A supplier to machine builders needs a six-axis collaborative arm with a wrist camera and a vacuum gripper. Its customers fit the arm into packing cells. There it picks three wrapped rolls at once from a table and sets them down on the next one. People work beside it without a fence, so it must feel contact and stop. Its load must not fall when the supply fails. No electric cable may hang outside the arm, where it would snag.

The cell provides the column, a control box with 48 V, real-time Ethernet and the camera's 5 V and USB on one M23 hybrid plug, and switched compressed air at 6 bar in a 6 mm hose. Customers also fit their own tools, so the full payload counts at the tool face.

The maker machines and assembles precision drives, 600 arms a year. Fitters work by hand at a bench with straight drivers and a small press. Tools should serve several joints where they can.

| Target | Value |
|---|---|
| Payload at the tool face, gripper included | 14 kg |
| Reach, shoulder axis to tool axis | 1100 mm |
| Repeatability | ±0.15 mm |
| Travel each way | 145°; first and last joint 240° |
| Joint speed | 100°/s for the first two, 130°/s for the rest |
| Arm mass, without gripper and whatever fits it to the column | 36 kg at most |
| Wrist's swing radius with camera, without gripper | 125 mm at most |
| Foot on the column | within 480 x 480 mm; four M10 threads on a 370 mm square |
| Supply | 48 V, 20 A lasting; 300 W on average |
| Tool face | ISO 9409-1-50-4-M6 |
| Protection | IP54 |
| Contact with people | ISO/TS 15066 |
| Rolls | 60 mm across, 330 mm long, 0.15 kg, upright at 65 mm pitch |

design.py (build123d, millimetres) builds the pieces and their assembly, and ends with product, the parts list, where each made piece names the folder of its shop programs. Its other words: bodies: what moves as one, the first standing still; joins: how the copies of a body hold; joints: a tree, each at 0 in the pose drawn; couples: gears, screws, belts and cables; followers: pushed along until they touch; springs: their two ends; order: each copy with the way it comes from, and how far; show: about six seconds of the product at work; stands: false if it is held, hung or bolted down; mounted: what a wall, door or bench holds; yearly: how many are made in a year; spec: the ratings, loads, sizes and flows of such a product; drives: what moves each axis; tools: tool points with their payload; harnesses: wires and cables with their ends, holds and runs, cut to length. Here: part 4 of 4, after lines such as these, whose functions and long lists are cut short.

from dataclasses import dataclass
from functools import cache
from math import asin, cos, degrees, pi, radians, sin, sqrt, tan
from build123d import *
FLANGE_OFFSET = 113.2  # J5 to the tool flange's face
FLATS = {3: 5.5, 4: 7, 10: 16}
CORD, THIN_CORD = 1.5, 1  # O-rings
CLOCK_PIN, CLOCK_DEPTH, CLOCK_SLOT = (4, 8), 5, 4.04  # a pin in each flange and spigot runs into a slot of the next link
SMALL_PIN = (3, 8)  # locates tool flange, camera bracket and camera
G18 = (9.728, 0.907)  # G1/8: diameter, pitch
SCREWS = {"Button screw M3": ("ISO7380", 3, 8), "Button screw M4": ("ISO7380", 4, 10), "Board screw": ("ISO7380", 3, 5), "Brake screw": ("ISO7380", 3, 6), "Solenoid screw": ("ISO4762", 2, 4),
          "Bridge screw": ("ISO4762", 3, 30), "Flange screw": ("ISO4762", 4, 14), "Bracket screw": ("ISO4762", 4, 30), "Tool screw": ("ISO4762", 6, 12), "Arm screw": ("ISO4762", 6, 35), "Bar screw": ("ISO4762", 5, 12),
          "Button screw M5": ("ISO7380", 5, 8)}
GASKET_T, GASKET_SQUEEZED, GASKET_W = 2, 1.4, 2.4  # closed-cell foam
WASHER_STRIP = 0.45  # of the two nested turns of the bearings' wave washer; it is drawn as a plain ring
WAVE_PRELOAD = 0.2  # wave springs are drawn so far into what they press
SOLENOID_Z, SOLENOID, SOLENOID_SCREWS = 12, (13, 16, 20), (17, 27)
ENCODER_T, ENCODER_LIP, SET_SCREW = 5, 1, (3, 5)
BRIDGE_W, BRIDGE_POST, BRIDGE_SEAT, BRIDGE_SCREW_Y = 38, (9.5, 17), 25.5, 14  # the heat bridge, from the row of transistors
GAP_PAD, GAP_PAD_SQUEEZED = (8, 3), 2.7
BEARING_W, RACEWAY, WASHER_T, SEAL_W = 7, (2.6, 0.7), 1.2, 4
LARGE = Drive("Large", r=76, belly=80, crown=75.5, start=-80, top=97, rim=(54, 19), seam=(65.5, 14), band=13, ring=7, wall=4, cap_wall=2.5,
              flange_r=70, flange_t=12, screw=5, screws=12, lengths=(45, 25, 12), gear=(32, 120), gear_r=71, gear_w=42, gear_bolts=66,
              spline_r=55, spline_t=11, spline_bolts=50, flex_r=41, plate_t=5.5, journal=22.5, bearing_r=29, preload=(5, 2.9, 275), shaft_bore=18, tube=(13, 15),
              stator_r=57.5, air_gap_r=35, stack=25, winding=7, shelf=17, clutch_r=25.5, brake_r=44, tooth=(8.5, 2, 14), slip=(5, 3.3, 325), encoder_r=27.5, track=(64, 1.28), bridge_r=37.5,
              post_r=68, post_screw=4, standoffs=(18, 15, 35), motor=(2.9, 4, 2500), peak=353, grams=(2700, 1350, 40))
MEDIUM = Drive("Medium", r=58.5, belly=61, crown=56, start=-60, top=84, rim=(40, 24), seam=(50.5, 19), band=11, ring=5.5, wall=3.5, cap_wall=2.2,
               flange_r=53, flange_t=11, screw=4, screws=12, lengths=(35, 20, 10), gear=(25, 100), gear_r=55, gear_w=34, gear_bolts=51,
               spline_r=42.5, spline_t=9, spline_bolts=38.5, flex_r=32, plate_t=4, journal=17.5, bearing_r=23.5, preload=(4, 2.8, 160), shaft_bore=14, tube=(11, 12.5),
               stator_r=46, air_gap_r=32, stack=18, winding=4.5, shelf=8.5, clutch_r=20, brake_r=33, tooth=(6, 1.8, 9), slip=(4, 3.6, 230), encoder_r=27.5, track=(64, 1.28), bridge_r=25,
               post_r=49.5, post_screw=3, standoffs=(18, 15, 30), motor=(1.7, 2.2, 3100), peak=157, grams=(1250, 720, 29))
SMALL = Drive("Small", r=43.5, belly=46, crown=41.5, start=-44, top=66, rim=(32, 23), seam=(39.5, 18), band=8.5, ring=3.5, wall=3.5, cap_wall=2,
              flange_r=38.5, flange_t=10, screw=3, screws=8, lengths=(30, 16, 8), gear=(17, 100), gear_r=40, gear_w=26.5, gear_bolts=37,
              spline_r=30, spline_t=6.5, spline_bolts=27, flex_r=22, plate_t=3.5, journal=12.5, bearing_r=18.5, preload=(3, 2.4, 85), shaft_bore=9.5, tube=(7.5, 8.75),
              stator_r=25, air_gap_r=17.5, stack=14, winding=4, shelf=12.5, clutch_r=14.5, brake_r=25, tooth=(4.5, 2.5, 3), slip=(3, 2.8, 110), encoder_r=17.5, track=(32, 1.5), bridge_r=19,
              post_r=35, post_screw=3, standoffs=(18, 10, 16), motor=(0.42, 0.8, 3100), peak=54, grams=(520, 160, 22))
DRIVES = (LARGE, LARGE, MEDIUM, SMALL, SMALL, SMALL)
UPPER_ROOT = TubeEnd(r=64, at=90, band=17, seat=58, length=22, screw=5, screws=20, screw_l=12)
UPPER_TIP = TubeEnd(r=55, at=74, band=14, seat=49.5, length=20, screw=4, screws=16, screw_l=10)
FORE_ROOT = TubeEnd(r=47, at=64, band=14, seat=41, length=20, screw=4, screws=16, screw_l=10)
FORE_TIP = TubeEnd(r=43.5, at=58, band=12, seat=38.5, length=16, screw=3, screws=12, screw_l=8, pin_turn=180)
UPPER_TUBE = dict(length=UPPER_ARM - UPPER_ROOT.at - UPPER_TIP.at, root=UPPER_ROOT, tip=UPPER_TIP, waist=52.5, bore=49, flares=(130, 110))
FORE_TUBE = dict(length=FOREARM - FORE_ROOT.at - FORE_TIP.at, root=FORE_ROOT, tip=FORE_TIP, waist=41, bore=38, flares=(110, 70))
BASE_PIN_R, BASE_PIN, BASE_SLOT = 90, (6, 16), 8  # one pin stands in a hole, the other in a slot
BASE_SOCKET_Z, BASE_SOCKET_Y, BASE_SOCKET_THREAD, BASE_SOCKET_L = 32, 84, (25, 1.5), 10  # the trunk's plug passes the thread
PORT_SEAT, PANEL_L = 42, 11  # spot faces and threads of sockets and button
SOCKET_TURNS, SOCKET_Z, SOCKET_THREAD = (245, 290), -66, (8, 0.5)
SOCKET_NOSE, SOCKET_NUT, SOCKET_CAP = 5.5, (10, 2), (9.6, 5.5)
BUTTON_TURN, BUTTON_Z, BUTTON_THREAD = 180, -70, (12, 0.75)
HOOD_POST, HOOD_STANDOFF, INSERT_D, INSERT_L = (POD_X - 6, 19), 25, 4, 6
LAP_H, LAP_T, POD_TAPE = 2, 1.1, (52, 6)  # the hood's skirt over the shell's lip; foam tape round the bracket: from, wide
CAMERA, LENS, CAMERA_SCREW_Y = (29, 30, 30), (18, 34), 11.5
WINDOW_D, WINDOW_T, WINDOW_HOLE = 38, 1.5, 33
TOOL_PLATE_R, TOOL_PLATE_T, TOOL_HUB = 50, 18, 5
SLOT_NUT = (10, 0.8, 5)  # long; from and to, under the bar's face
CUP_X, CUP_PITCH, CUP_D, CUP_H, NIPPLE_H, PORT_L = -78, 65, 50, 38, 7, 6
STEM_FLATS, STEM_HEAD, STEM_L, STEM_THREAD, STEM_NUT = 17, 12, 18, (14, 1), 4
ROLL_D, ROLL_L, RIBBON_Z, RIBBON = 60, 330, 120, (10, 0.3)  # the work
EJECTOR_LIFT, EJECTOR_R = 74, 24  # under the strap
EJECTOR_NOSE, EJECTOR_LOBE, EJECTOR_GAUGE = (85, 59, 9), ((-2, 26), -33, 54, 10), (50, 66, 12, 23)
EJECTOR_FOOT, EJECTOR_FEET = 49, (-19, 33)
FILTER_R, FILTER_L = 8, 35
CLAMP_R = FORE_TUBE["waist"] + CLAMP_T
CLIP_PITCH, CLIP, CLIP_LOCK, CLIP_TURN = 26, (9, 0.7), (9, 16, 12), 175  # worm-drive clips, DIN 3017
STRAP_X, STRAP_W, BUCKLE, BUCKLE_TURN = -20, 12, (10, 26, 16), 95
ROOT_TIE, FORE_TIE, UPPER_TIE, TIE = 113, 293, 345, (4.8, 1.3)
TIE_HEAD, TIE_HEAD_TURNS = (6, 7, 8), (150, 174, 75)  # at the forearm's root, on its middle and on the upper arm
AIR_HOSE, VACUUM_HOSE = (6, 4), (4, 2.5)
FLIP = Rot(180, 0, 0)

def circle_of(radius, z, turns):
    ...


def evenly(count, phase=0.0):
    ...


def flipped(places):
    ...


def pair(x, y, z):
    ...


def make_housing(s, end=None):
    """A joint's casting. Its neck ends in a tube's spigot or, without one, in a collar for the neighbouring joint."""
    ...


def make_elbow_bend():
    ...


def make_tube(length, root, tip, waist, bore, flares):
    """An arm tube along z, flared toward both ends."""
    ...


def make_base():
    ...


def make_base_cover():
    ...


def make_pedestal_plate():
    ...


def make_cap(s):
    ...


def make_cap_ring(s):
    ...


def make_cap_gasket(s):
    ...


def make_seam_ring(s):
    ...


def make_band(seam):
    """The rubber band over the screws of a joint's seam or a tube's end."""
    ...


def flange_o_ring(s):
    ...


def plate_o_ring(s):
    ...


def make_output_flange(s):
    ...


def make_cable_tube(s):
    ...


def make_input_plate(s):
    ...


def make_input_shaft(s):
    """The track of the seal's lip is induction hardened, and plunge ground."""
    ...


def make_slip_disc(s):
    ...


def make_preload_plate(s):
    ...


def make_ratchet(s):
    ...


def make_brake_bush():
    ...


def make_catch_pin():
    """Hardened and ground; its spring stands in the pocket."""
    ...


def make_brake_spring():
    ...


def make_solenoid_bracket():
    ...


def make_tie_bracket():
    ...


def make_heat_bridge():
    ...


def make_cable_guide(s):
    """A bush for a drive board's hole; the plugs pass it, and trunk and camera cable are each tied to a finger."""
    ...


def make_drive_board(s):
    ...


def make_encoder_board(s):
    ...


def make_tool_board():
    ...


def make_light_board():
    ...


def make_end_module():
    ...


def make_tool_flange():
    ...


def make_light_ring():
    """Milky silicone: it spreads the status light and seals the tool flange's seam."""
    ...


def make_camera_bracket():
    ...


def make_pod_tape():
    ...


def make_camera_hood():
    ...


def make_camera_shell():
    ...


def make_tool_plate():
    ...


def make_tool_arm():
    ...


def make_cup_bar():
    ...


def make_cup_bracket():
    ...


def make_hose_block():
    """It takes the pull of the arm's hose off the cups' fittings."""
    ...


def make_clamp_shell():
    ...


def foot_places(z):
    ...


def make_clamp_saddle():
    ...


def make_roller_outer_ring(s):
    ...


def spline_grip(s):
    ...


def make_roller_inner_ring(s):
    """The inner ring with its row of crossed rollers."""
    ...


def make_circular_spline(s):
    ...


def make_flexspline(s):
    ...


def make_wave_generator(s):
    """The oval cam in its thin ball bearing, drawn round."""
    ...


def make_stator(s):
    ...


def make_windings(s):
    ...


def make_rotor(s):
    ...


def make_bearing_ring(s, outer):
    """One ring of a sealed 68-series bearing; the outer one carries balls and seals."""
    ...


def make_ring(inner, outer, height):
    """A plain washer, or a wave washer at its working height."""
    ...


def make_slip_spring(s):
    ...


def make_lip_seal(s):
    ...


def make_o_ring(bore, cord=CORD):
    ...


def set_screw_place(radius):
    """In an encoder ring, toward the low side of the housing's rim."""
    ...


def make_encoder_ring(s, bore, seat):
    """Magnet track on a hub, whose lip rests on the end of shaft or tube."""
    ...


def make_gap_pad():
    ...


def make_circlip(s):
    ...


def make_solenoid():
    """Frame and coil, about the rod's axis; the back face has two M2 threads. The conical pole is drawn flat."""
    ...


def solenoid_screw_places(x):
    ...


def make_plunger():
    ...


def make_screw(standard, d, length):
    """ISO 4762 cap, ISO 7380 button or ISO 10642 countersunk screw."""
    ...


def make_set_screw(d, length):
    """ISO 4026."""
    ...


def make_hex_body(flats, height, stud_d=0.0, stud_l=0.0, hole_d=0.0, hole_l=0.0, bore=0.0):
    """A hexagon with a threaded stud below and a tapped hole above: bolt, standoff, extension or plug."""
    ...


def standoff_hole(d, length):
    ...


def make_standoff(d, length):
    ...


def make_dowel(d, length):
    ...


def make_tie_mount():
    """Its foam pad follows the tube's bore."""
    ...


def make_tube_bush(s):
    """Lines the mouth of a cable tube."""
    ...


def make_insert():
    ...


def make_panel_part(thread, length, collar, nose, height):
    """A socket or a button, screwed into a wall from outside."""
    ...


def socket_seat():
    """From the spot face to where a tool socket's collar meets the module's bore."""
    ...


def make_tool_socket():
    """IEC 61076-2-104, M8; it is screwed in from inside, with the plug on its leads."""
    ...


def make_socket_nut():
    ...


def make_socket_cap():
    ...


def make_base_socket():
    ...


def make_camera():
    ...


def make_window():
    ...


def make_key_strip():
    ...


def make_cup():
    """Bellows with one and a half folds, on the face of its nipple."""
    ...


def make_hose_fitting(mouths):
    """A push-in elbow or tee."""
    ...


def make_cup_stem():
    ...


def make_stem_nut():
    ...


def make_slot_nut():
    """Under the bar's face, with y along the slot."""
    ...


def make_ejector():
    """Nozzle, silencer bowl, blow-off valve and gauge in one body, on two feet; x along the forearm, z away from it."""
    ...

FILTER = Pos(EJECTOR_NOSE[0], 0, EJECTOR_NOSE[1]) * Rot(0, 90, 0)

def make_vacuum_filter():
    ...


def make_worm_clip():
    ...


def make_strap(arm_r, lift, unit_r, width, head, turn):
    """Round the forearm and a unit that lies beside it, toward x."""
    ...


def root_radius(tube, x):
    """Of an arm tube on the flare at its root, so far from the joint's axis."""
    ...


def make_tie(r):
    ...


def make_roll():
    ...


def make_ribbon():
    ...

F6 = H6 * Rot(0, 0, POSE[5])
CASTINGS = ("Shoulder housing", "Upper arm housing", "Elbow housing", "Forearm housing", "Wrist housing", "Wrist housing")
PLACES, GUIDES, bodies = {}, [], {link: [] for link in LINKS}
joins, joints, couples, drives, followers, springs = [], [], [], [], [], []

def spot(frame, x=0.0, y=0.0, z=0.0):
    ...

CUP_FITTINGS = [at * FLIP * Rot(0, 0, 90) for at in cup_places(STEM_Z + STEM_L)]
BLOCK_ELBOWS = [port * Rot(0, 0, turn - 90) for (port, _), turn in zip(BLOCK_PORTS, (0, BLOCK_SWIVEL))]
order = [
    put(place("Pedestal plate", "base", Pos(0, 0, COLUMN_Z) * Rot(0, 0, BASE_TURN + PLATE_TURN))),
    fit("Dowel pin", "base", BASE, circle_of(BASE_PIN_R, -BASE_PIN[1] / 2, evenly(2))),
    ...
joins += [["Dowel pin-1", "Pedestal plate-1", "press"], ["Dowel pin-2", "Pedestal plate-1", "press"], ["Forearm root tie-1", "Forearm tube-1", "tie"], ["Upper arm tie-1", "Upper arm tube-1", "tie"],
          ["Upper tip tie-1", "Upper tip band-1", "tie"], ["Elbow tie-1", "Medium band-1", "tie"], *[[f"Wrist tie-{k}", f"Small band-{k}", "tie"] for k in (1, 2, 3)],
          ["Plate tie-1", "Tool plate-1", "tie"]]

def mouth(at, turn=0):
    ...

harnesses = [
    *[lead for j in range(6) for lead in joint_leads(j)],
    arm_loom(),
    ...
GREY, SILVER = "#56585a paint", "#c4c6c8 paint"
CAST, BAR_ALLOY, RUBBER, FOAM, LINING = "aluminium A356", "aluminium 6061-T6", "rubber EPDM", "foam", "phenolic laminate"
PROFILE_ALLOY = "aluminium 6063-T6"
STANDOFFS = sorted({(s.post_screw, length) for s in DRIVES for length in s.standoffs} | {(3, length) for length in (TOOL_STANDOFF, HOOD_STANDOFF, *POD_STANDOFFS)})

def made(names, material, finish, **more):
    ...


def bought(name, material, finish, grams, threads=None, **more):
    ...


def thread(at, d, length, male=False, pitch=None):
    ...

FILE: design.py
def drive_pieces(s):
    gear = f"strain wave reducer, high-torque hat unit {s.gear[0]} with sealed crossed roller bearing, {s.gear[1]} to 1"
    motor = f"frameless servo motor {2 * s.stator_r:g} x {s.stack}, 48 V, {s.motor[0]} N m, {s.motor[1]} N m peak, {s.motor[2]} rpm"
    bearing = f"thin section ball bearing {2 * s.journal:g} x {2 * s.bearing_r:g} x {BEARING_W}, sealed"
    (gear_g, motor_g, bearing_g), own = s.grams, lambda *names: [f"{s.name} {name}" for name in names]
    spline_threads = [thread(at, s.screw, spline_grip(s)) for at in flipped(circle_of(s.spline_bolts, s.spline_z + s.spline_t, evenly(s.screws)))]
    units = {
        "roller outer ring": bought(gear, "bearing steel", "grey steel", 0.39 * gear_g),
        "roller inner ring": bought(gear, "bearing steel", "bright steel", 0.33 * gear_g, spline_threads),
        "circular spline": bought(gear, "ductile iron", "blackened steel", 0.12 * gear_g),
        "flexspline": bought(gear, "alloy steel", "bright steel", 0.08 * gear_g),
        "wave generator": bought(gear, "bearing steel", "bright steel", 0.08 * gear_g),
        "stator": bought(motor, "laminated silicon steel", "steel", 0.5 * motor_g),
        "windings": bought(motor, "copper, potted", "copper", 0.25 * motor_g),
        "rotor": bought(motor, "steel ring with neodymium magnets", "nickel", 0.25 * motor_g),
        "bearing outer ring": bought(bearing, "bearing steel", "bright steel", 0.65 * bearing_g),
        "bearing inner ring": bought(bearing, "bearing steel", "bright steel", 0.35 * bearing_g),
        "wave washer": bought(f"nested wave spring washer for a bearing of {2 * s.bearing_r:g}, two turns of {WASHER_STRIP}, {s.preload[0]} waves, {s.preload[1]} high when free, {s.preload[2]} N as fitted",
                              "spring steel", "blackened steel", s.bearing_r / 8, flexible=True),
        "slip spring": bought(f"nested wave spring washer {2 * s.clutch_r:g}, {s.slip[0]} waves, {s.slip[1]} high when free, {s.slip[2]} N as fitted", "spring steel", "blackened steel", s.clutch_r / 8, flexible=True),
        "lip seal": bought(f"rotary shaft seal G {2 * s.journal:g} x {2 * s.seal_r:g} x {SEAL_W}, NBR", "rubber NBR", "black rubber", 2),
        "tube bush": bought(f"open cable bush for a hole of {2 * s.tube[0]:g}", "nylon", "black plastic", s.tube[0] / 16),
        "circlip": bought(f"shaft circlip DIN 471 {2 * s.shaft_end:g} x {s.circlip_t}", "spring steel", "blackened steel", 3, flexible=True),
        **{f"{name} encoder ring": bought(f"magnetic encoder ring {2 * s.encoder_r:g} on a hub of bore {2 * seat:g}, nonius tracks of {s.track[0]} and {s.track[0] - 1} pairs, {s.track[1]} mm poles",
                                          "aluminium with a ferrite track on steel", "aluminium", 0.05 * (s.encoder_r**2 - seat**2), [thread(set_screw_place(s.encoder_r), SET_SCREW[0], s.encoder_r - seat)])
           for name, seat in (("motor", s.shaft_end), ("output", s.tube[1]))},
        "flange O-ring": {"bought": f"ORING {flange_o_ring(s):g}x{CORD}"},
        "plate O-ring": {"bought": f"ORING {plate_o_ring(s):g}x{THIN_CORD}"},
        "gear screw": {"bought": f"ISO4762 M{s.screw}x{s.lengths[0]}"},
        "spline screw": {"bought": f"ISO4762 M{s.screw}x{s.lengths[1]}"},
    }
    return {**made(own("cap"), "PC-ABS", "#505254 plastic"), **made(own("cap ring"), "PC-ABS", SILVER), **made(own("band"), RUBBER, "#232426 rubber"),
            **made(own("cap gasket"), FOAM, "#232426 rubber"), **made(own("slip disc"), LINING, "#6b4a2b plastic"),
            **made(own("seam ring"), BAR_ALLOY, "polished aluminium"), **made(own("output flange"), "aluminium 7075-T6", "aluminium"), **made(own("cable tube", "input plate"), BAR_ALLOY, "aluminium"),
            **made(own("input shaft"), "alloy steel 42CrMo4", "bright steel"),
            **made(own("ratchet", "preload plate"), "steel C45", "blackened steel"), **made(own("encoder board", "drive board"), "FR4", "green"),
            **{f"{s.name} {name}": unit for name, unit in units.items()}}


SOLENOID_NAME = "push solenoid 12 V, 1.5 W, continuous duty, frame 20 x 16 x 13, stroke 3; holds 4 N, starts with 2 N on a 24 W pulse"
CUP_NAME = "bellows suction cup 50 mm, 1.5 folds, silicone, G1/8 male, 66 N"
STUD = thread(Pos(), G18[0], PORT_L, True, G18[1])  # with a sealing coat
pieces = {
    **made(["Pedestal plate"], "mild steel S235", "zinc steel"),
    **made(["Base"], CAST, "#8e9296 paint"),
    **made(["Base cover"], "aluminium 5052-H32", "aluminium"),
    **made([*CASTINGS, "Elbow bend"], CAST, GREY),
    **made(["Upper arm tube", "Forearm tube"], BAR_ALLOY, GREY),
    **made(["Upper root band", "Upper tip band", "Forearm root band", "Forearm tip band"], RUBBER, "#232426 rubber"),
    **drive_pieces(LARGE), **drive_pieces(MEDIUM), **drive_pieces(SMALL),
    **made(["Catch pin"], "alloy steel 42CrMo4", "bright steel"),
    **made(["Brake bush"], "brass C360", "brass"),
    **made(["Solenoid bracket", "Tie bracket"], "steel DC01", "zinc steel"),
    **made(["Heat bridge"], PROFILE_ALLOY, "aluminium"),
    **made(["Large cable guide", "Small cable guide"], "PA6", "black plastic"),
    **made(["Brake spring"], "stainless steel 304", "stainless steel"),
    **made(["End module", "Camera bracket", "Tool plate", "Tool arm", "Hose block"], BAR_ALLOY, "anodised aluminium"),
    **made(["Cup bar", "Cup bracket"], PROFILE_ALLOY, "anodised aluminium"),
    **made(["Clamp saddle", "Clamp shell"], "PA6", "black plastic"),
    **made(["Tool flange"], "aluminium 7075-T6", "anodised aluminium"),
    **made(["Light ring"], "silicone", "translucent #cfe8d8 rubber"),
    **made(["Camera hood", "Camera shell"], "PC-ABS", "#aeb0b2 paint"),
    **made(["Tool board", "Light board"], "FR4", "green"),
    "Brake solenoid": bought(SOLENOID_NAME, "steel and copper", "zinc steel", 22, [thread(at, 2, 3.2) for at in solenoid_screw_places(SOLENOID[0] / 2)]),
    "Solenoid plunger": bought(SOLENOID_NAME, "steel", "steel", 4.6),
    "Gap pad": bought(f"thermal gap pad {BRIDGE_W} x {GAP_PAD[0]} x {GAP_PAD[1]}, soft, 5 W/mK", "silicone", "#7f9bb5 rubber", 2.8),
    "Base socket": bought("hybrid panel socket M23, 48 V 30 A, with 12 screened signal pins, M25 x 1.5, sealed", "brass", "nickel", 70, [thread(Pos(), BASE_SOCKET_THREAD[0], BASE_SOCKET_L, True, BASE_SOCKET_THREAD[1])]),
    **{f"{name} socket": bought(f"panel socket M8, {pins} pins, 30 V 1.5 A, rear mounting", "brass", "nickel", 8, [thread(Pos(0, 0, SOCKET_NOSE), SOCKET_THREAD[0], SOCKET_NOSE + socket_seat(), True, SOCKET_THREAD[1])])
       for name, pins in (("Digital", 8), ("Analogue", 5))},
    "Socket nut": bought("panel nut M8 x 0.5", "brass", "blackened steel", 0.6, [thread(Pos(0, 0, SOCKET_NUT[1]), SOCKET_THREAD[0], SOCKET_NUT[1], pitch=SOCKET_THREAD[1])]),
    "Socket cap": bought("slotted dust cap M8 x 0.5", "nylon", "black plastic", 0.3, [thread(FLIP, SOCKET_THREAD[0], SOCKET_NOSE - SOCKET_NUT[1] + 0.5, pitch=SOCKET_THREAD[1])]),
    "Free button": bought("panel push button 12 mm, momentary, 24 V, sealed", "stainless steel", "stainless steel", 10, [thread(Pos(), BUTTON_THREAD[0], PANEL_L, True, BUTTON_THREAD[1])]),
    "Key strip": bought("sealed strip of three push buttons, 24 V 50 mA", "polycarbonate", "#8e9296 plastic", 2),
    "Camera": bought("USB camera module, 5 megapixels, autofocus from 100 mm, 5 V 1.2 W", "aluminium and glass", "black plastic", 60, [thread(at, 3, 6) for at in pair(0, CAMERA_SCREW_Y, 0)]),
    "Camera window": bought(f"glass window {WINDOW_D} x {WINDOW_T}", "glass", "clear", 4),
    "Suction cup": bought(CUP_NAME, "silicone", "#1b1f5c rubber", 18),
    "Cup nipple": bought(CUP_NAME, "aluminium", "aluminium", 12, [STUD]),
    # its ball shuts off a cup that is left open, so that the others keep their grip; drawn as a plain bore
    "Cup stem": bought("vacuum-saving flow valve, bulkhead M14 x 1, both ends G1/8 female", "brass", "nickel", 28,
                       [thread(Pos(), STEM_THREAD[0], STEM_L, True, STEM_THREAD[1]), *[thread(at, G18[0], PORT_L + 2, pitch=G18[1]) for at in (Pos(0, 0, STEM_HEAD), Pos(0, 0, -STEM_L) * FLIP)]]),
    "Stem nut": bought("bulkhead nut M14 x 1", "brass", "nickel", 3.3, [thread(Pos(0, 0, STEM_NUT), STEM_THREAD[0], STEM_NUT, pitch=STEM_THREAD[1])]),
    "Slot nut": bought("sliding nut M5 for profile slot 6", "steel", "zinc steel", 2.3, [thread(Pos(0, 0, -SLOT_NUT[1]), 5, SLOT_NUT[2] - SLOT_NUT[1])]),
    **{f"Hose {name}": bought(f"swivel connector G1/8 for 4 mm hose, {form}, vacuum to 10 bar", "brass and PBT", "black plastic", grams, [STUD]) for name, form, grams in (("elbow", "angled", 9), ("tee", "two-way", 11))},
    "Vacuum ejector": bought("vacuum ejector with silencer, blow-off valve and gauge, 6 bar, 30 l/min", "PBT", "#e8e6e8 plastic", 190,
                             [thread(FILTER, G18[0], PORT_L + 2, pitch=G18[1]), *[thread(at, 4, 9) for at in flipped(foot_places(EJECTOR_FOOT))]]),
    "Vacuum filter": bought("in-line vacuum filter G1/8 to 4 mm hose", "nylon", "black plastic", 9, [STUD]),
    "Clamp clip": bought(f"worm-drive hose clip DIN 3017, 80 to 100 x {CLIP[0]}", "stainless steel", "stainless steel", 24, flexible=True),
    "Ejector strap": bought(f"cable tie {STRAP_W} x 500, nylon, releasable", "nylon", "black plastic", 9, flexible=True),
    "Forearm tie": bought("cable tie 4.8 x 330, nylon, 220 N", "nylon", "black plastic", 2, flexible=True),
    "Forearm root tie": bought("cable tie 4.8 x 300, nylon, 220 N", "nylon", "black plastic", 2, flexible=True),
    "Plate tie": bought("cable tie 4.8 x 360, nylon, 220 N", "nylon", "black plastic", 2, flexible=True),
    "Wrist tie": bought("cable tie 4.8 x 310, nylon, 220 N", "nylon", "black plastic", 2, flexible=True),
    "Upper arm tie": bought("cable tie 4.8 x 370, nylon, 220 N", "nylon", "black plastic", 2, flexible=True),
    **{name: bought(f"cable tie 4.8 x {length}, nylon, 220 N", "nylon", "black plastic", 2, flexible=True) for name, length in (("Upper tip tie", 400), ("Elbow tie", 430))},
    "Pod tape": bought(f"self-adhesive foam tape {POD_TAPE[1]} x {GASKET_T}", FOAM, "#232426 rubber", 0.2),
    "Tie mount": bought("self-adhesive four-way cable tie mount 16 x 8", "nylon", "white plastic", 0.5),
    "Roll": bought(f"wrapped card roll {ROLL_D} x {ROLL_L}", "card", "#8a5a3c paint", 150, prop=True),
    "Ribbon": bought(f"ribbon {RIBBON[0]} wide", "fabric", "white fabric", 0.5, prop=True),
    **{f"Standoff M{d}x{length}": bought(f"male-female hexagon standoff M{d} x {length} + {2 * d}, {FLATS[d]} across flats", "steel", "zinc steel", 0.02 * d * d * length,
                                        [thread(Pos(), d, 2 * d, True), thread(Pos(0, 0, length), d, standoff_hole(d, length))]) for d, length in STANDOFFS},
    **{f"Seam screw M{s.screw}": {"bought": f"ISO10642 M{s.screw}x{s.lengths[2]}"} for s in DRIVES},
    **{name: {"bought": "{} M{}x{}".format(*size)} for name, size in SCREWS.items()},
    "Encoder screw": {"bought": "ISO4026 M{}x{}".format(*SET_SCREW)},
    "Clocking pin": {"bought": "ISO2338 {}x{}".format(*CLOCK_PIN)},
    "Locating pin": {"bought": "ISO2338 {}x{}".format(*SMALL_PIN)},
    "Dowel pin": {"bought": "ISO2338 {}x{}".format(*BASE_PIN)},
    "Hood insert": {"bought": f"INSERT M3x{INSERT_L}"},
    "Base bolt": {"bought": "ISO4017 M10x25"},
    "Base washer": {"bought": "ISO7089 M10"},
}


def copies(name, piece):
    return [at * piece for at in PLACES[name]]


if __name__ == "__main__":
    assembly = Compound(children=[
        *copies("Pedestal plate", make_pedestal_plate()),  # Pedestal plate
        *copies("Base", make_base()),  # Base
        *copies("Base cover", make_base_cover()),  # Base cover
        *copies("Shoulder housing", make_housing(LARGE)),  # Shoulder housing
        *copies("Upper arm housing", make_housing(LARGE, UPPER_ROOT)),  # Upper arm housing
        *copies("Upper arm tube", make_tube(**UPPER_TUBE)),  # Upper arm tube
        *copies("Elbow housing", make_housing(MEDIUM, UPPER_TIP)),  # Elbow housing
        *copies("Elbow bend", make_elbow_bend()),  # Elbow bend
        *copies("Forearm tube", make_tube(**FORE_TUBE)),  # Forearm tube
        *copies("Forearm housing", make_housing(SMALL, FORE_TIP)),  # Forearm housing
        *copies("Wrist housing", make_housing(SMALL)),  # Wrist housing
        *copies("Upper root band", make_band(UPPER_ROOT)),  # Upper root band
        *copies("Upper tip band", make_band(UPPER_TIP)),  # Upper tip band
        *copies("Forearm root band", make_band(FORE_ROOT)),  # Forearm root band
        *copies("Forearm tip band", make_band(FORE_TIP)),  # Forearm tip band
        *copies("Large cap", make_cap(LARGE)),  # Large cap
        *copies("Large cap ring", make_cap_ring(LARGE)),  # Large cap ring
        *copies("Large cap gasket", make_cap_gasket(LARGE)),  # Large cap gasket
        *copies("Large band", make_band(LARGE)),  # Large band
        *copies("Large seam ring", make_seam_ring(LARGE)),  # Large seam ring
        *copies("Large output flange", make_output_flange(LARGE)),  # Large output flange
        *copies("Large cable tube", make_cable_tube(LARGE)),  # Large cable tube
        *copies("Large input plate", make_input_plate(LARGE)),  # Large input plate
        *copies("Large input shaft", make_input_shaft(LARGE)),  # Large input shaft
        *copies("Large slip disc", make_slip_disc(LARGE)),  # Large slip disc
        *copies("Large preload plate", make_preload_plate(LARGE)),  # Large preload plate
        *copies("Large ratchet", make_ratchet(LARGE)),  # Large ratchet
        *copies("Large encoder board", make_encoder_board(LARGE)),  # Large encoder board
        *copies("Large drive board", make_drive_board(LARGE)),  # Large drive board
        *copies("Large roller outer ring", make_roller_outer_ring(LARGE)),  # Large roller outer ring
        *copies("Large roller inner ring", make_roller_inner_ring(LARGE)),  # Large roller inner ring
        *copies("Large circular spline", make_circular_spline(LARGE)),  # Large circular spline
        *copies("Large flexspline", make_flexspline(LARGE)),  # Large flexspline
        *copies("Large wave generator", make_wave_generator(LARGE)),  # Large wave generator
        *copies("Large stator", make_stator(LARGE)),  # Large stator
        *copies("Large windings", make_windings(LARGE)),  # Large windings
        *copies("Large rotor", make_rotor(LARGE)),  # Large rotor
        *copies("Large tube bush", make_tube_bush(LARGE)),  # Large tube bush
        *copies("Large lip seal", make_lip_seal(LARGE)),  # Large lip seal
        *copies("Large circlip", make_circlip(LARGE)),  # Large circlip
        *copies("Large bearing outer ring", make_bearing_ring(LARGE, True)),  # Large bearing outer ring
        *copies("Large bearing inner ring", make_bearing_ring(LARGE, False)),  # Large bearing inner ring
        *copies("Large wave washer", make_ring(LARGE.bearing_r - 3.2, LARGE.bearing_r - 0.3, WASHER_T + WAVE_PRELOAD)),  # Large wave washer
        *copies("Large slip spring", make_slip_spring(LARGE)),  # Large slip spring
        *copies("Large motor encoder ring", make_encoder_ring(LARGE, LARGE.shaft_bore, LARGE.shaft_end)),  # Large motor encoder ring
        *copies("Large output encoder ring", make_encoder_ring(LARGE, *LARGE.tube)),  # Large output encoder ring
        *copies("Large flange O-ring", make_o_ring(flange_o_ring(LARGE))),  # Large flange O-ring
        *copies("Large plate O-ring", make_o_ring(plate_o_ring(LARGE), THIN_CORD)),  # Large plate O-ring
        *copies("Large gear screw", make_screw("ISO4762", LARGE.screw, LARGE.lengths[0])),  # Large gear screw
        *copies("Large spline screw", make_screw("ISO4762", LARGE.screw, LARGE.lengths[1])),  # Large spline screw
        *copies("Medium cap", make_cap(MEDIUM)),  # Medium cap
        *copies("Medium cap ring", make_cap_ring(MEDIUM)),  # Medium cap ring
        *copies("Medium cap gasket", make_cap_gasket(MEDIUM)),  # Medium cap gasket
        *copies("Medium band", make_band(MEDIUM)),  # Medium band
        *copies("Medium seam ring", make_seam_ring(MEDIUM)),  # Medium seam ring
        *copies("Medium output flange", make_output_flange(MEDIUM)),  # Medium output flange
        *copies("Medium cable tube", make_cable_tube(MEDIUM)),  # Medium cable tube
        *copies("Medium input plate", make_input_plate(MEDIUM)),  # Medium input plate
        *copies("Medium input shaft", make_input_shaft(MEDIUM)),  # Medium input shaft
        *copies("Medium slip disc", make_slip_disc(MEDIUM)),  # Medium slip disc
        *copies("Medium preload plate", make_preload_plate(MEDIUM)),  # Medium preload plate
        *copies("Medium ratchet", make_ratchet(MEDIUM)),  # Medium ratchet
        *copies("Medium encoder board", make_encoder_board(MEDIUM)),  # Medium encoder board
        *copies("Medium drive board", make_drive_board(MEDIUM)),  # Medium drive board
        *copies("Medium roller outer ring", make_roller_outer_ring(MEDIUM)),  # Medium roller outer ring
        *copies("Medium roller inner ring", make_roller_inner_ring(MEDIUM)),  # Medium roller inner ring
        *copies("Medium circular spline", make_circular_spline(MEDIUM)),  # Medium circular spline
        *copies("Medium flexspline", make_flexspline(MEDIUM)),  # Medium flexspline
        *copies("Medium wave generator", make_wave_generator(MEDIUM)),  # Medium wave generator
        *copies("Medium stator", make_stator(MEDIUM)),  # Medium stator
        *copies("Medium windings", make_windings(MEDIUM)),  # Medium windings
        *copies("Medium rotor", make_rotor(MEDIUM)),  # Medium rotor
        *copies("Medium tube bush", make_tube_bush(MEDIUM)),  # Medium tube bush
        *copies("Medium lip seal", make_lip_seal(MEDIUM)),  # Medium lip seal
        *copies("Medium circlip", make_circlip(MEDIUM)),  # Medium circlip
        *copies("Medium bearing outer ring", make_bearing_ring(MEDIUM, True)),  # Medium bearing outer ring
        *copies("Medium bearing inner ring", make_bearing_ring(MEDIUM, False)),  # Medium bearing inner ring
        *copies("Medium wave washer", make_ring(MEDIUM.bearing_r - 3.2, MEDIUM.bearing_r - 0.3, WASHER_T + WAVE_PRELOAD)),  # Medium wave washer
        *copies("Medium slip spring", make_slip_spring(MEDIUM)),  # Medium slip spring
        *copies("Medium motor encoder ring", make_encoder_ring(MEDIUM, MEDIUM.shaft_bore, MEDIUM.shaft_end)),  # Medium motor encoder ring
        *copies("Medium output encoder ring", make_encoder_ring(MEDIUM, *MEDIUM.tube)),  # Medium output encoder ring
        *copies("Medium flange O-ring", make_o_ring(flange_o_ring(MEDIUM))),  # Medium flange O-ring
        *copies("Medium plate O-ring", make_o_ring(plate_o_ring(MEDIUM), THIN_CORD)),  # Medium plate O-ring
        *copies("Medium gear screw", make_screw("ISO4762", MEDIUM.screw, MEDIUM.lengths[0])),  # Medium gear screw
        *copies("Medium spline screw", make_screw("ISO4762", MEDIUM.screw, MEDIUM.lengths[1])),  # Medium spline screw
        *copies("Small cap", make_cap(SMALL)),  # Small cap
        *copies("Small cap ring", make_cap_ring(SMALL)),  # Small cap ring
        *copies("Small cap gasket", make_cap_gasket(SMALL)),  # Small cap gasket
        *copies("Small band", make_band(SMALL)),  # Small band
        *copies("Small seam ring", make_seam_ring(SMALL)),  # Small seam ring
        *copies("Small output flange", make_output_flange(SMALL)),  # Small output flange
        *copies("Small cable tube", make_cable_tube(SMALL)),  # Small cable tube
        *copies("Small input plate", make_input_plate(SMALL)),  # Small input plate
        *copies("Small input shaft", make_input_shaft(SMALL)),  # Small input shaft
        *copies("Small slip disc", make_slip_disc(SMALL)),  # Small slip disc
        *copies("Small preload plate", make_preload_plate(SMALL)),  # Small preload plate
        *copies("Small ratchet", make_ratchet(SMALL)),  # Small ratchet
        *copies("Small encoder board", make_encoder_board(SMALL)),  # Small encoder board
        *copies("Small drive board", make_drive_board(SMALL)),  # Small drive board
        *copies("Small roller outer ring", make_roller_outer_ring(SMALL)),  # Small roller outer ring
        *copies("Small roller inner ring", make_roller_inner_ring(SMALL)),  # Small roller inner ring
        *copies("Small circular spline", make_circular_spline(SMALL)),  # Small circular spline
        *copies("Small flexspline", make_flexspline(SMALL)),  # Small flexspline
        *copies("Small wave generator", make_wave_generator(SMALL)),  # Small wave generator
        *copies("Small stator", make_stator(SMALL)),  # Small stator
        *copies("Small windings", make_windings(SMALL)),  # Small windings
        *copies("Small rotor", make_rotor(SMALL)),  # Small rotor
        *copies("Small tube bush", make_tube_bush(SMALL)),  # Small tube bush
        *copies("Small lip seal", make_lip_seal(SMALL)),  # Small lip seal
        *copies("Small circlip", make_circlip(SMALL)),  # Small circlip
        *copies("Small bearing outer ring", make_bearing_ring(SMALL, True)),  # Small bearing outer ring
        *copies("Small bearing inner ring", make_bearing_ring(SMALL, False)),  # Small bearing inner ring
        *copies("Small wave washer", make_ring(SMALL.bearing_r - 3.2, SMALL.bearing_r - 0.3, WASHER_T + WAVE_PRELOAD)),  # Small wave washer
        *copies("Small slip spring", make_slip_spring(SMALL)),  # Small slip spring
        *copies("Small motor encoder ring", make_encoder_ring(SMALL, SMALL.shaft_bore, SMALL.shaft_end)),  # Small motor encoder ring
        *copies("Small output encoder ring", make_encoder_ring(SMALL, *SMALL.tube)),  # Small output encoder ring
        *copies("Small flange O-ring", make_o_ring(flange_o_ring(SMALL))),  # Small flange O-ring
        *copies("Small plate O-ring", make_o_ring(plate_o_ring(SMALL), THIN_CORD)),  # Small plate O-ring
        *copies("Small gear screw", make_screw("ISO4762", SMALL.screw, SMALL.lengths[0])),  # Small gear screw
        *copies("Small spline screw", make_screw("ISO4762", SMALL.screw, SMALL.lengths[1])),  # Small spline screw
        *copies("Pod tape", make_pod_tape()),  # Pod tape
        *copies("Brake spring", make_brake_spring()),  # Brake spring
        *copies("End module", make_end_module()),  # End module
        *copies("Tool flange", make_tool_flange()),  # Tool flange
        *copies("Light ring", make_light_ring()),  # Light ring
        *copies("Tool board", make_tool_board()),  # Tool board
        *copies("Camera bracket", make_camera_bracket()),  # Camera bracket
        *copies("Camera hood", make_camera_hood()),  # Camera hood
        *copies("Camera shell", make_camera_shell()),  # Camera shell
        *copies("Light board", make_light_board()),  # Light board
        *copies("Camera", make_camera()),  # Camera
        *copies("Key strip", make_key_strip()),  # Key strip
        *copies("Base socket", make_base_socket()),  # Base socket
        *copies("Tool plate", make_tool_plate()),  # Tool plate
        *copies("Tool arm", make_tool_arm()),  # Tool arm
        *copies("Cup bar", make_cup_bar()),  # Cup bar
        *copies("Cup bracket", make_cup_bracket()),  # Cup bracket
        *copies("Hose block", make_hose_block()),  # Hose block
        *copies("Slot nut", make_slot_nut()),  # Slot nut
        *copies("Clamp saddle", make_clamp_saddle()),  # Clamp saddle
        *copies("Clamp shell", make_clamp_shell()),  # Clamp shell
        *copies("Clamp clip", make_worm_clip()),  # Clamp clip
        *copies("Roll", make_roll()),  # Roll
        *copies("Ribbon", make_ribbon()),  # Ribbon
        *copies("Tie mount", make_tie_mount()),  # Tie mount
        *copies("Tie bracket", make_tie_bracket()),  # Tie bracket
        *copies("Large cable guide", make_cable_guide(LARGE)),  # Large cable guide
        *copies("Small cable guide", make_cable_guide(SMALL)),  # Small cable guide
        *copies("Heat bridge", make_heat_bridge()),  # Heat bridge
        *copies("Gap pad", make_gap_pad()),  # Gap pad
        *copies("Catch pin", make_catch_pin()),  # Catch pin
        *copies("Brake bush", make_brake_bush()),  # Brake bush
        *copies("Solenoid bracket", make_solenoid_bracket()),  # Solenoid bracket
        *copies("Brake solenoid", make_solenoid()),  # Brake solenoid
        *copies("Solenoid plunger", make_plunger()),  # Solenoid plunger
        *copies("Digital socket", make_tool_socket()),  # Digital socket
        *copies("Analogue socket", make_tool_socket()),  # Analogue socket
        *copies("Socket nut", make_socket_nut()),  # Socket nut
        *copies("Socket cap", make_socket_cap()),  # Socket cap
        *copies("Free button", make_panel_part(BUTTON_THREAD[0], PANEL_L, 14, 9, 4)),  # Free button
        *copies("Camera window", make_window()),  # Camera window
        *copies("Suction cup", make_cup()),  # Suction cup
        *copies("Cup nipple", make_hex_body(24, NIPPLE_H, G18[0], PORT_L, bore=5)),  # Cup nipple
        *copies("Cup stem", make_cup_stem()),  # Cup stem
        *copies("Stem nut", make_stem_nut()),  # Stem nut
        *copies("Hose elbow", make_hose_fitting(1)),  # Hose elbow
        *copies("Hose tee", make_hose_fitting(2)),  # Hose tee
        *copies("Vacuum ejector", make_ejector()),  # Vacuum ejector
        *copies("Vacuum filter", make_vacuum_filter()),  # Vacuum filter
        *copies("Ejector strap", make_strap(CLAMP_R, EJECTOR_LIFT, EJECTOR_R, STRAP_W, BUCKLE, BUCKLE_TURN)),  # Ejector strap
        *copies("Forearm tie", make_strap(FORE_TUBE["waist"], EJECTOR_NOSE[1], FILTER_R, TIE[0], TIE_HEAD, TIE_HEAD_TURNS[1])),  # Forearm tie
        *copies("Forearm root tie", make_tie(root_radius(FORE_TUBE, ROOT_TIE))),  # Forearm root tie
        *copies("Plate tie", make_ring(TOOL_PLATE_R, TOOL_PLATE_R + TIE[1], TIE[0])),  # Plate tie
        *copies("Upper arm tie", make_tie(UPPER_TUBE["waist"])),  # Upper arm tie
        *copies("Upper tip tie", make_ring(UPPER_TIP.r, UPPER_TIP.r + TIE[1], TIE[0])),  # Upper tip tie
        *copies("Elbow tie", make_ring(MEDIUM.r, MEDIUM.r + TIE[1], TIE[0])),  # Elbow tie
        *copies("Wrist tie", make_ring(SMALL.r, SMALL.r + TIE[1], TIE[0])),  # Wrist tie
        *copies("Dowel pin", make_dowel(*BASE_PIN)),  # Dowel pin
        *copies("Clocking pin", make_dowel(*CLOCK_PIN)),  # Clocking pin
        *copies("Locating pin", make_dowel(*SMALL_PIN)),  # Locating pin
        *copies("Hood insert", make_insert()),  # Hood insert
        *copies("Base bolt", make_hex_body(FLATS[10], 6.4, 10, 25)),  # Base bolt
        *copies("Base washer", make_ring(5.25, 10, 2)),  # Base washer
        *copies("Seam screw M5", make_screw("ISO10642", LARGE.screw, LARGE.lengths[2])),  # Seam screw M5
        *copies("Seam screw M4", make_screw("ISO10642", MEDIUM.screw, MEDIUM.lengths[2])),  # Seam screw M4
        *copies("Seam screw M3", make_screw("ISO10642", SMALL.screw, SMALL.lengths[2])),  # Seam screw M3
        *copies("Standoff M3x6", make_standoff(3, 6)),  # Standoff M3x6
        *copies("Standoff M3x10", make_standoff(3, 10)),  # Standoff M3x10
        *copies("Standoff M3x12", make_standoff(3, 12)),  # Standoff M3x12
        *copies("Standoff M3x15", make_standoff(3, 15)),  # Standoff M3x15
        *copies("Standoff M3x16", make_standoff(3, 16)),  # Standoff M3x16
        *copies("Standoff M3x18", make_standoff(3, 18)),  # Standoff M3x18
        *copies("Standoff M3x25", make_standoff(3, 25)),  # Standoff M3x25
        *copies("Standoff M3x30", make_standoff(3, 30)),  # Standoff M3x30
        *copies("Standoff M3x55", make_standoff(3, 55)),  # Standoff M3x55
        *copies("Standoff M4x15", make_standoff(4, 15)),  # Standoff M4x15
        *copies("Standoff M4x18", make_standoff(4, 18)),  # Standoff M4x18
        *copies("Standoff M4x35", make_standoff(4, 35)),  # Standoff M4x35
        *copies("Button screw M3", make_screw(*SCREWS["Button screw M3"])),  # Button screw M3
        *copies("Button screw M4", make_screw(*SCREWS["Button screw M4"])),  # Button screw M4
        *copies("Button screw M5", make_screw(*SCREWS["Button screw M5"])),  # Button screw M5
        *copies("Board screw", make_screw(*SCREWS["Board screw"])),  # Board screw
        *copies("Brake screw", make_screw(*SCREWS["Brake screw"])),  # Brake screw
        *copies("Solenoid screw", make_screw(*SCREWS["Solenoid screw"])),  # Solenoid screw
        *copies("Bridge screw", make_screw(*SCREWS["Bridge screw"])),  # Bridge screw
        *copies("Encoder screw", make_set_screw(*SET_SCREW)),  # Encoder screw
        *copies("Flange screw", make_screw(*SCREWS["Flange screw"])),  # Flange screw
        *copies("Bracket screw", make_screw(*SCREWS["Bracket screw"])),  # Bracket screw
        *copies("Tool screw", make_screw(*SCREWS["Tool screw"])),  # Tool screw
        *copies("Arm screw", make_screw(*SCREWS["Arm screw"])),  # Arm screw
        *copies("Bar screw", make_screw(*SCREWS["Bar screw"])),  # Bar screw
    ])

product = {
    "name": "Six-axis collaborative arm, 14 kg at 1100 mm, with wrist camera and vacuum gripper",
    "yearly": 600,
    "pieces": pieces,
    "bodies": bodies,
    "joins": joins,
    "joints": joints,
    "couples": couples,
    "followers": followers,
    "springs": springs,
    "drives": drives,
    "tools": [{"on": "Tool flange-1", "at": spot(F6, 0, 0, -FLANGE_OFFSET), "payload_kg": 14}],
    "harnesses": harnesses,
    "order": order,
    "show": [
        {"move": {"J2": -25, "J3": -15, "J4": -7, "J5": -10}, "seconds": 1.2},
        {"move": {"J1": 100, "J6": 140}, "seconds": 1.4},
        {"move": {"J2": 0, "J3": -10, "J4": 34}, "seconds": 1.1},
        {"move": {"J1": 40, "J2": -25, "J3": -20, "J4": 0, "J5": -55, "J6": -135}, "seconds": 1.8},
        {"move": {"J1": 0, "J2": 0, "J3": 0, "J5": 0, "J6": 0}, "seconds": 1.2},
    ],
    "stands": False,
    "mounted": ["Pedestal plate-1"],  # bolted to the cell's column
    # 32.5 kg of arm; 17.1 kg of pedestal plate and 1.7 kg of vacuum head, ejector and rolls are estimated
    "spec": {"grams": 32500 + 17100 + 1700, "volts": 48, "watts": 300, "ip": 54, "mates": [["Tool flange-1", "PCD 50"]],
             # 0.8 bar below the air outside
             "flows": [{"of": "air", "bar": 0.8, "in": spot(start, 0, 0, -2), "out": spot(mouth(fitting), 0, 0, -2), "bore": VACUUM_HOSE[1]}
                       for start, fitting in zip([*[cup * Pos(0, 0, NIPPLE_H) for cup in PLACES["Cup nipple"]], mouth(BLOCK_ELBOWS[1])], [*CUP_FITTINGS, BLOCK_ELBOWS[0]])]},
}
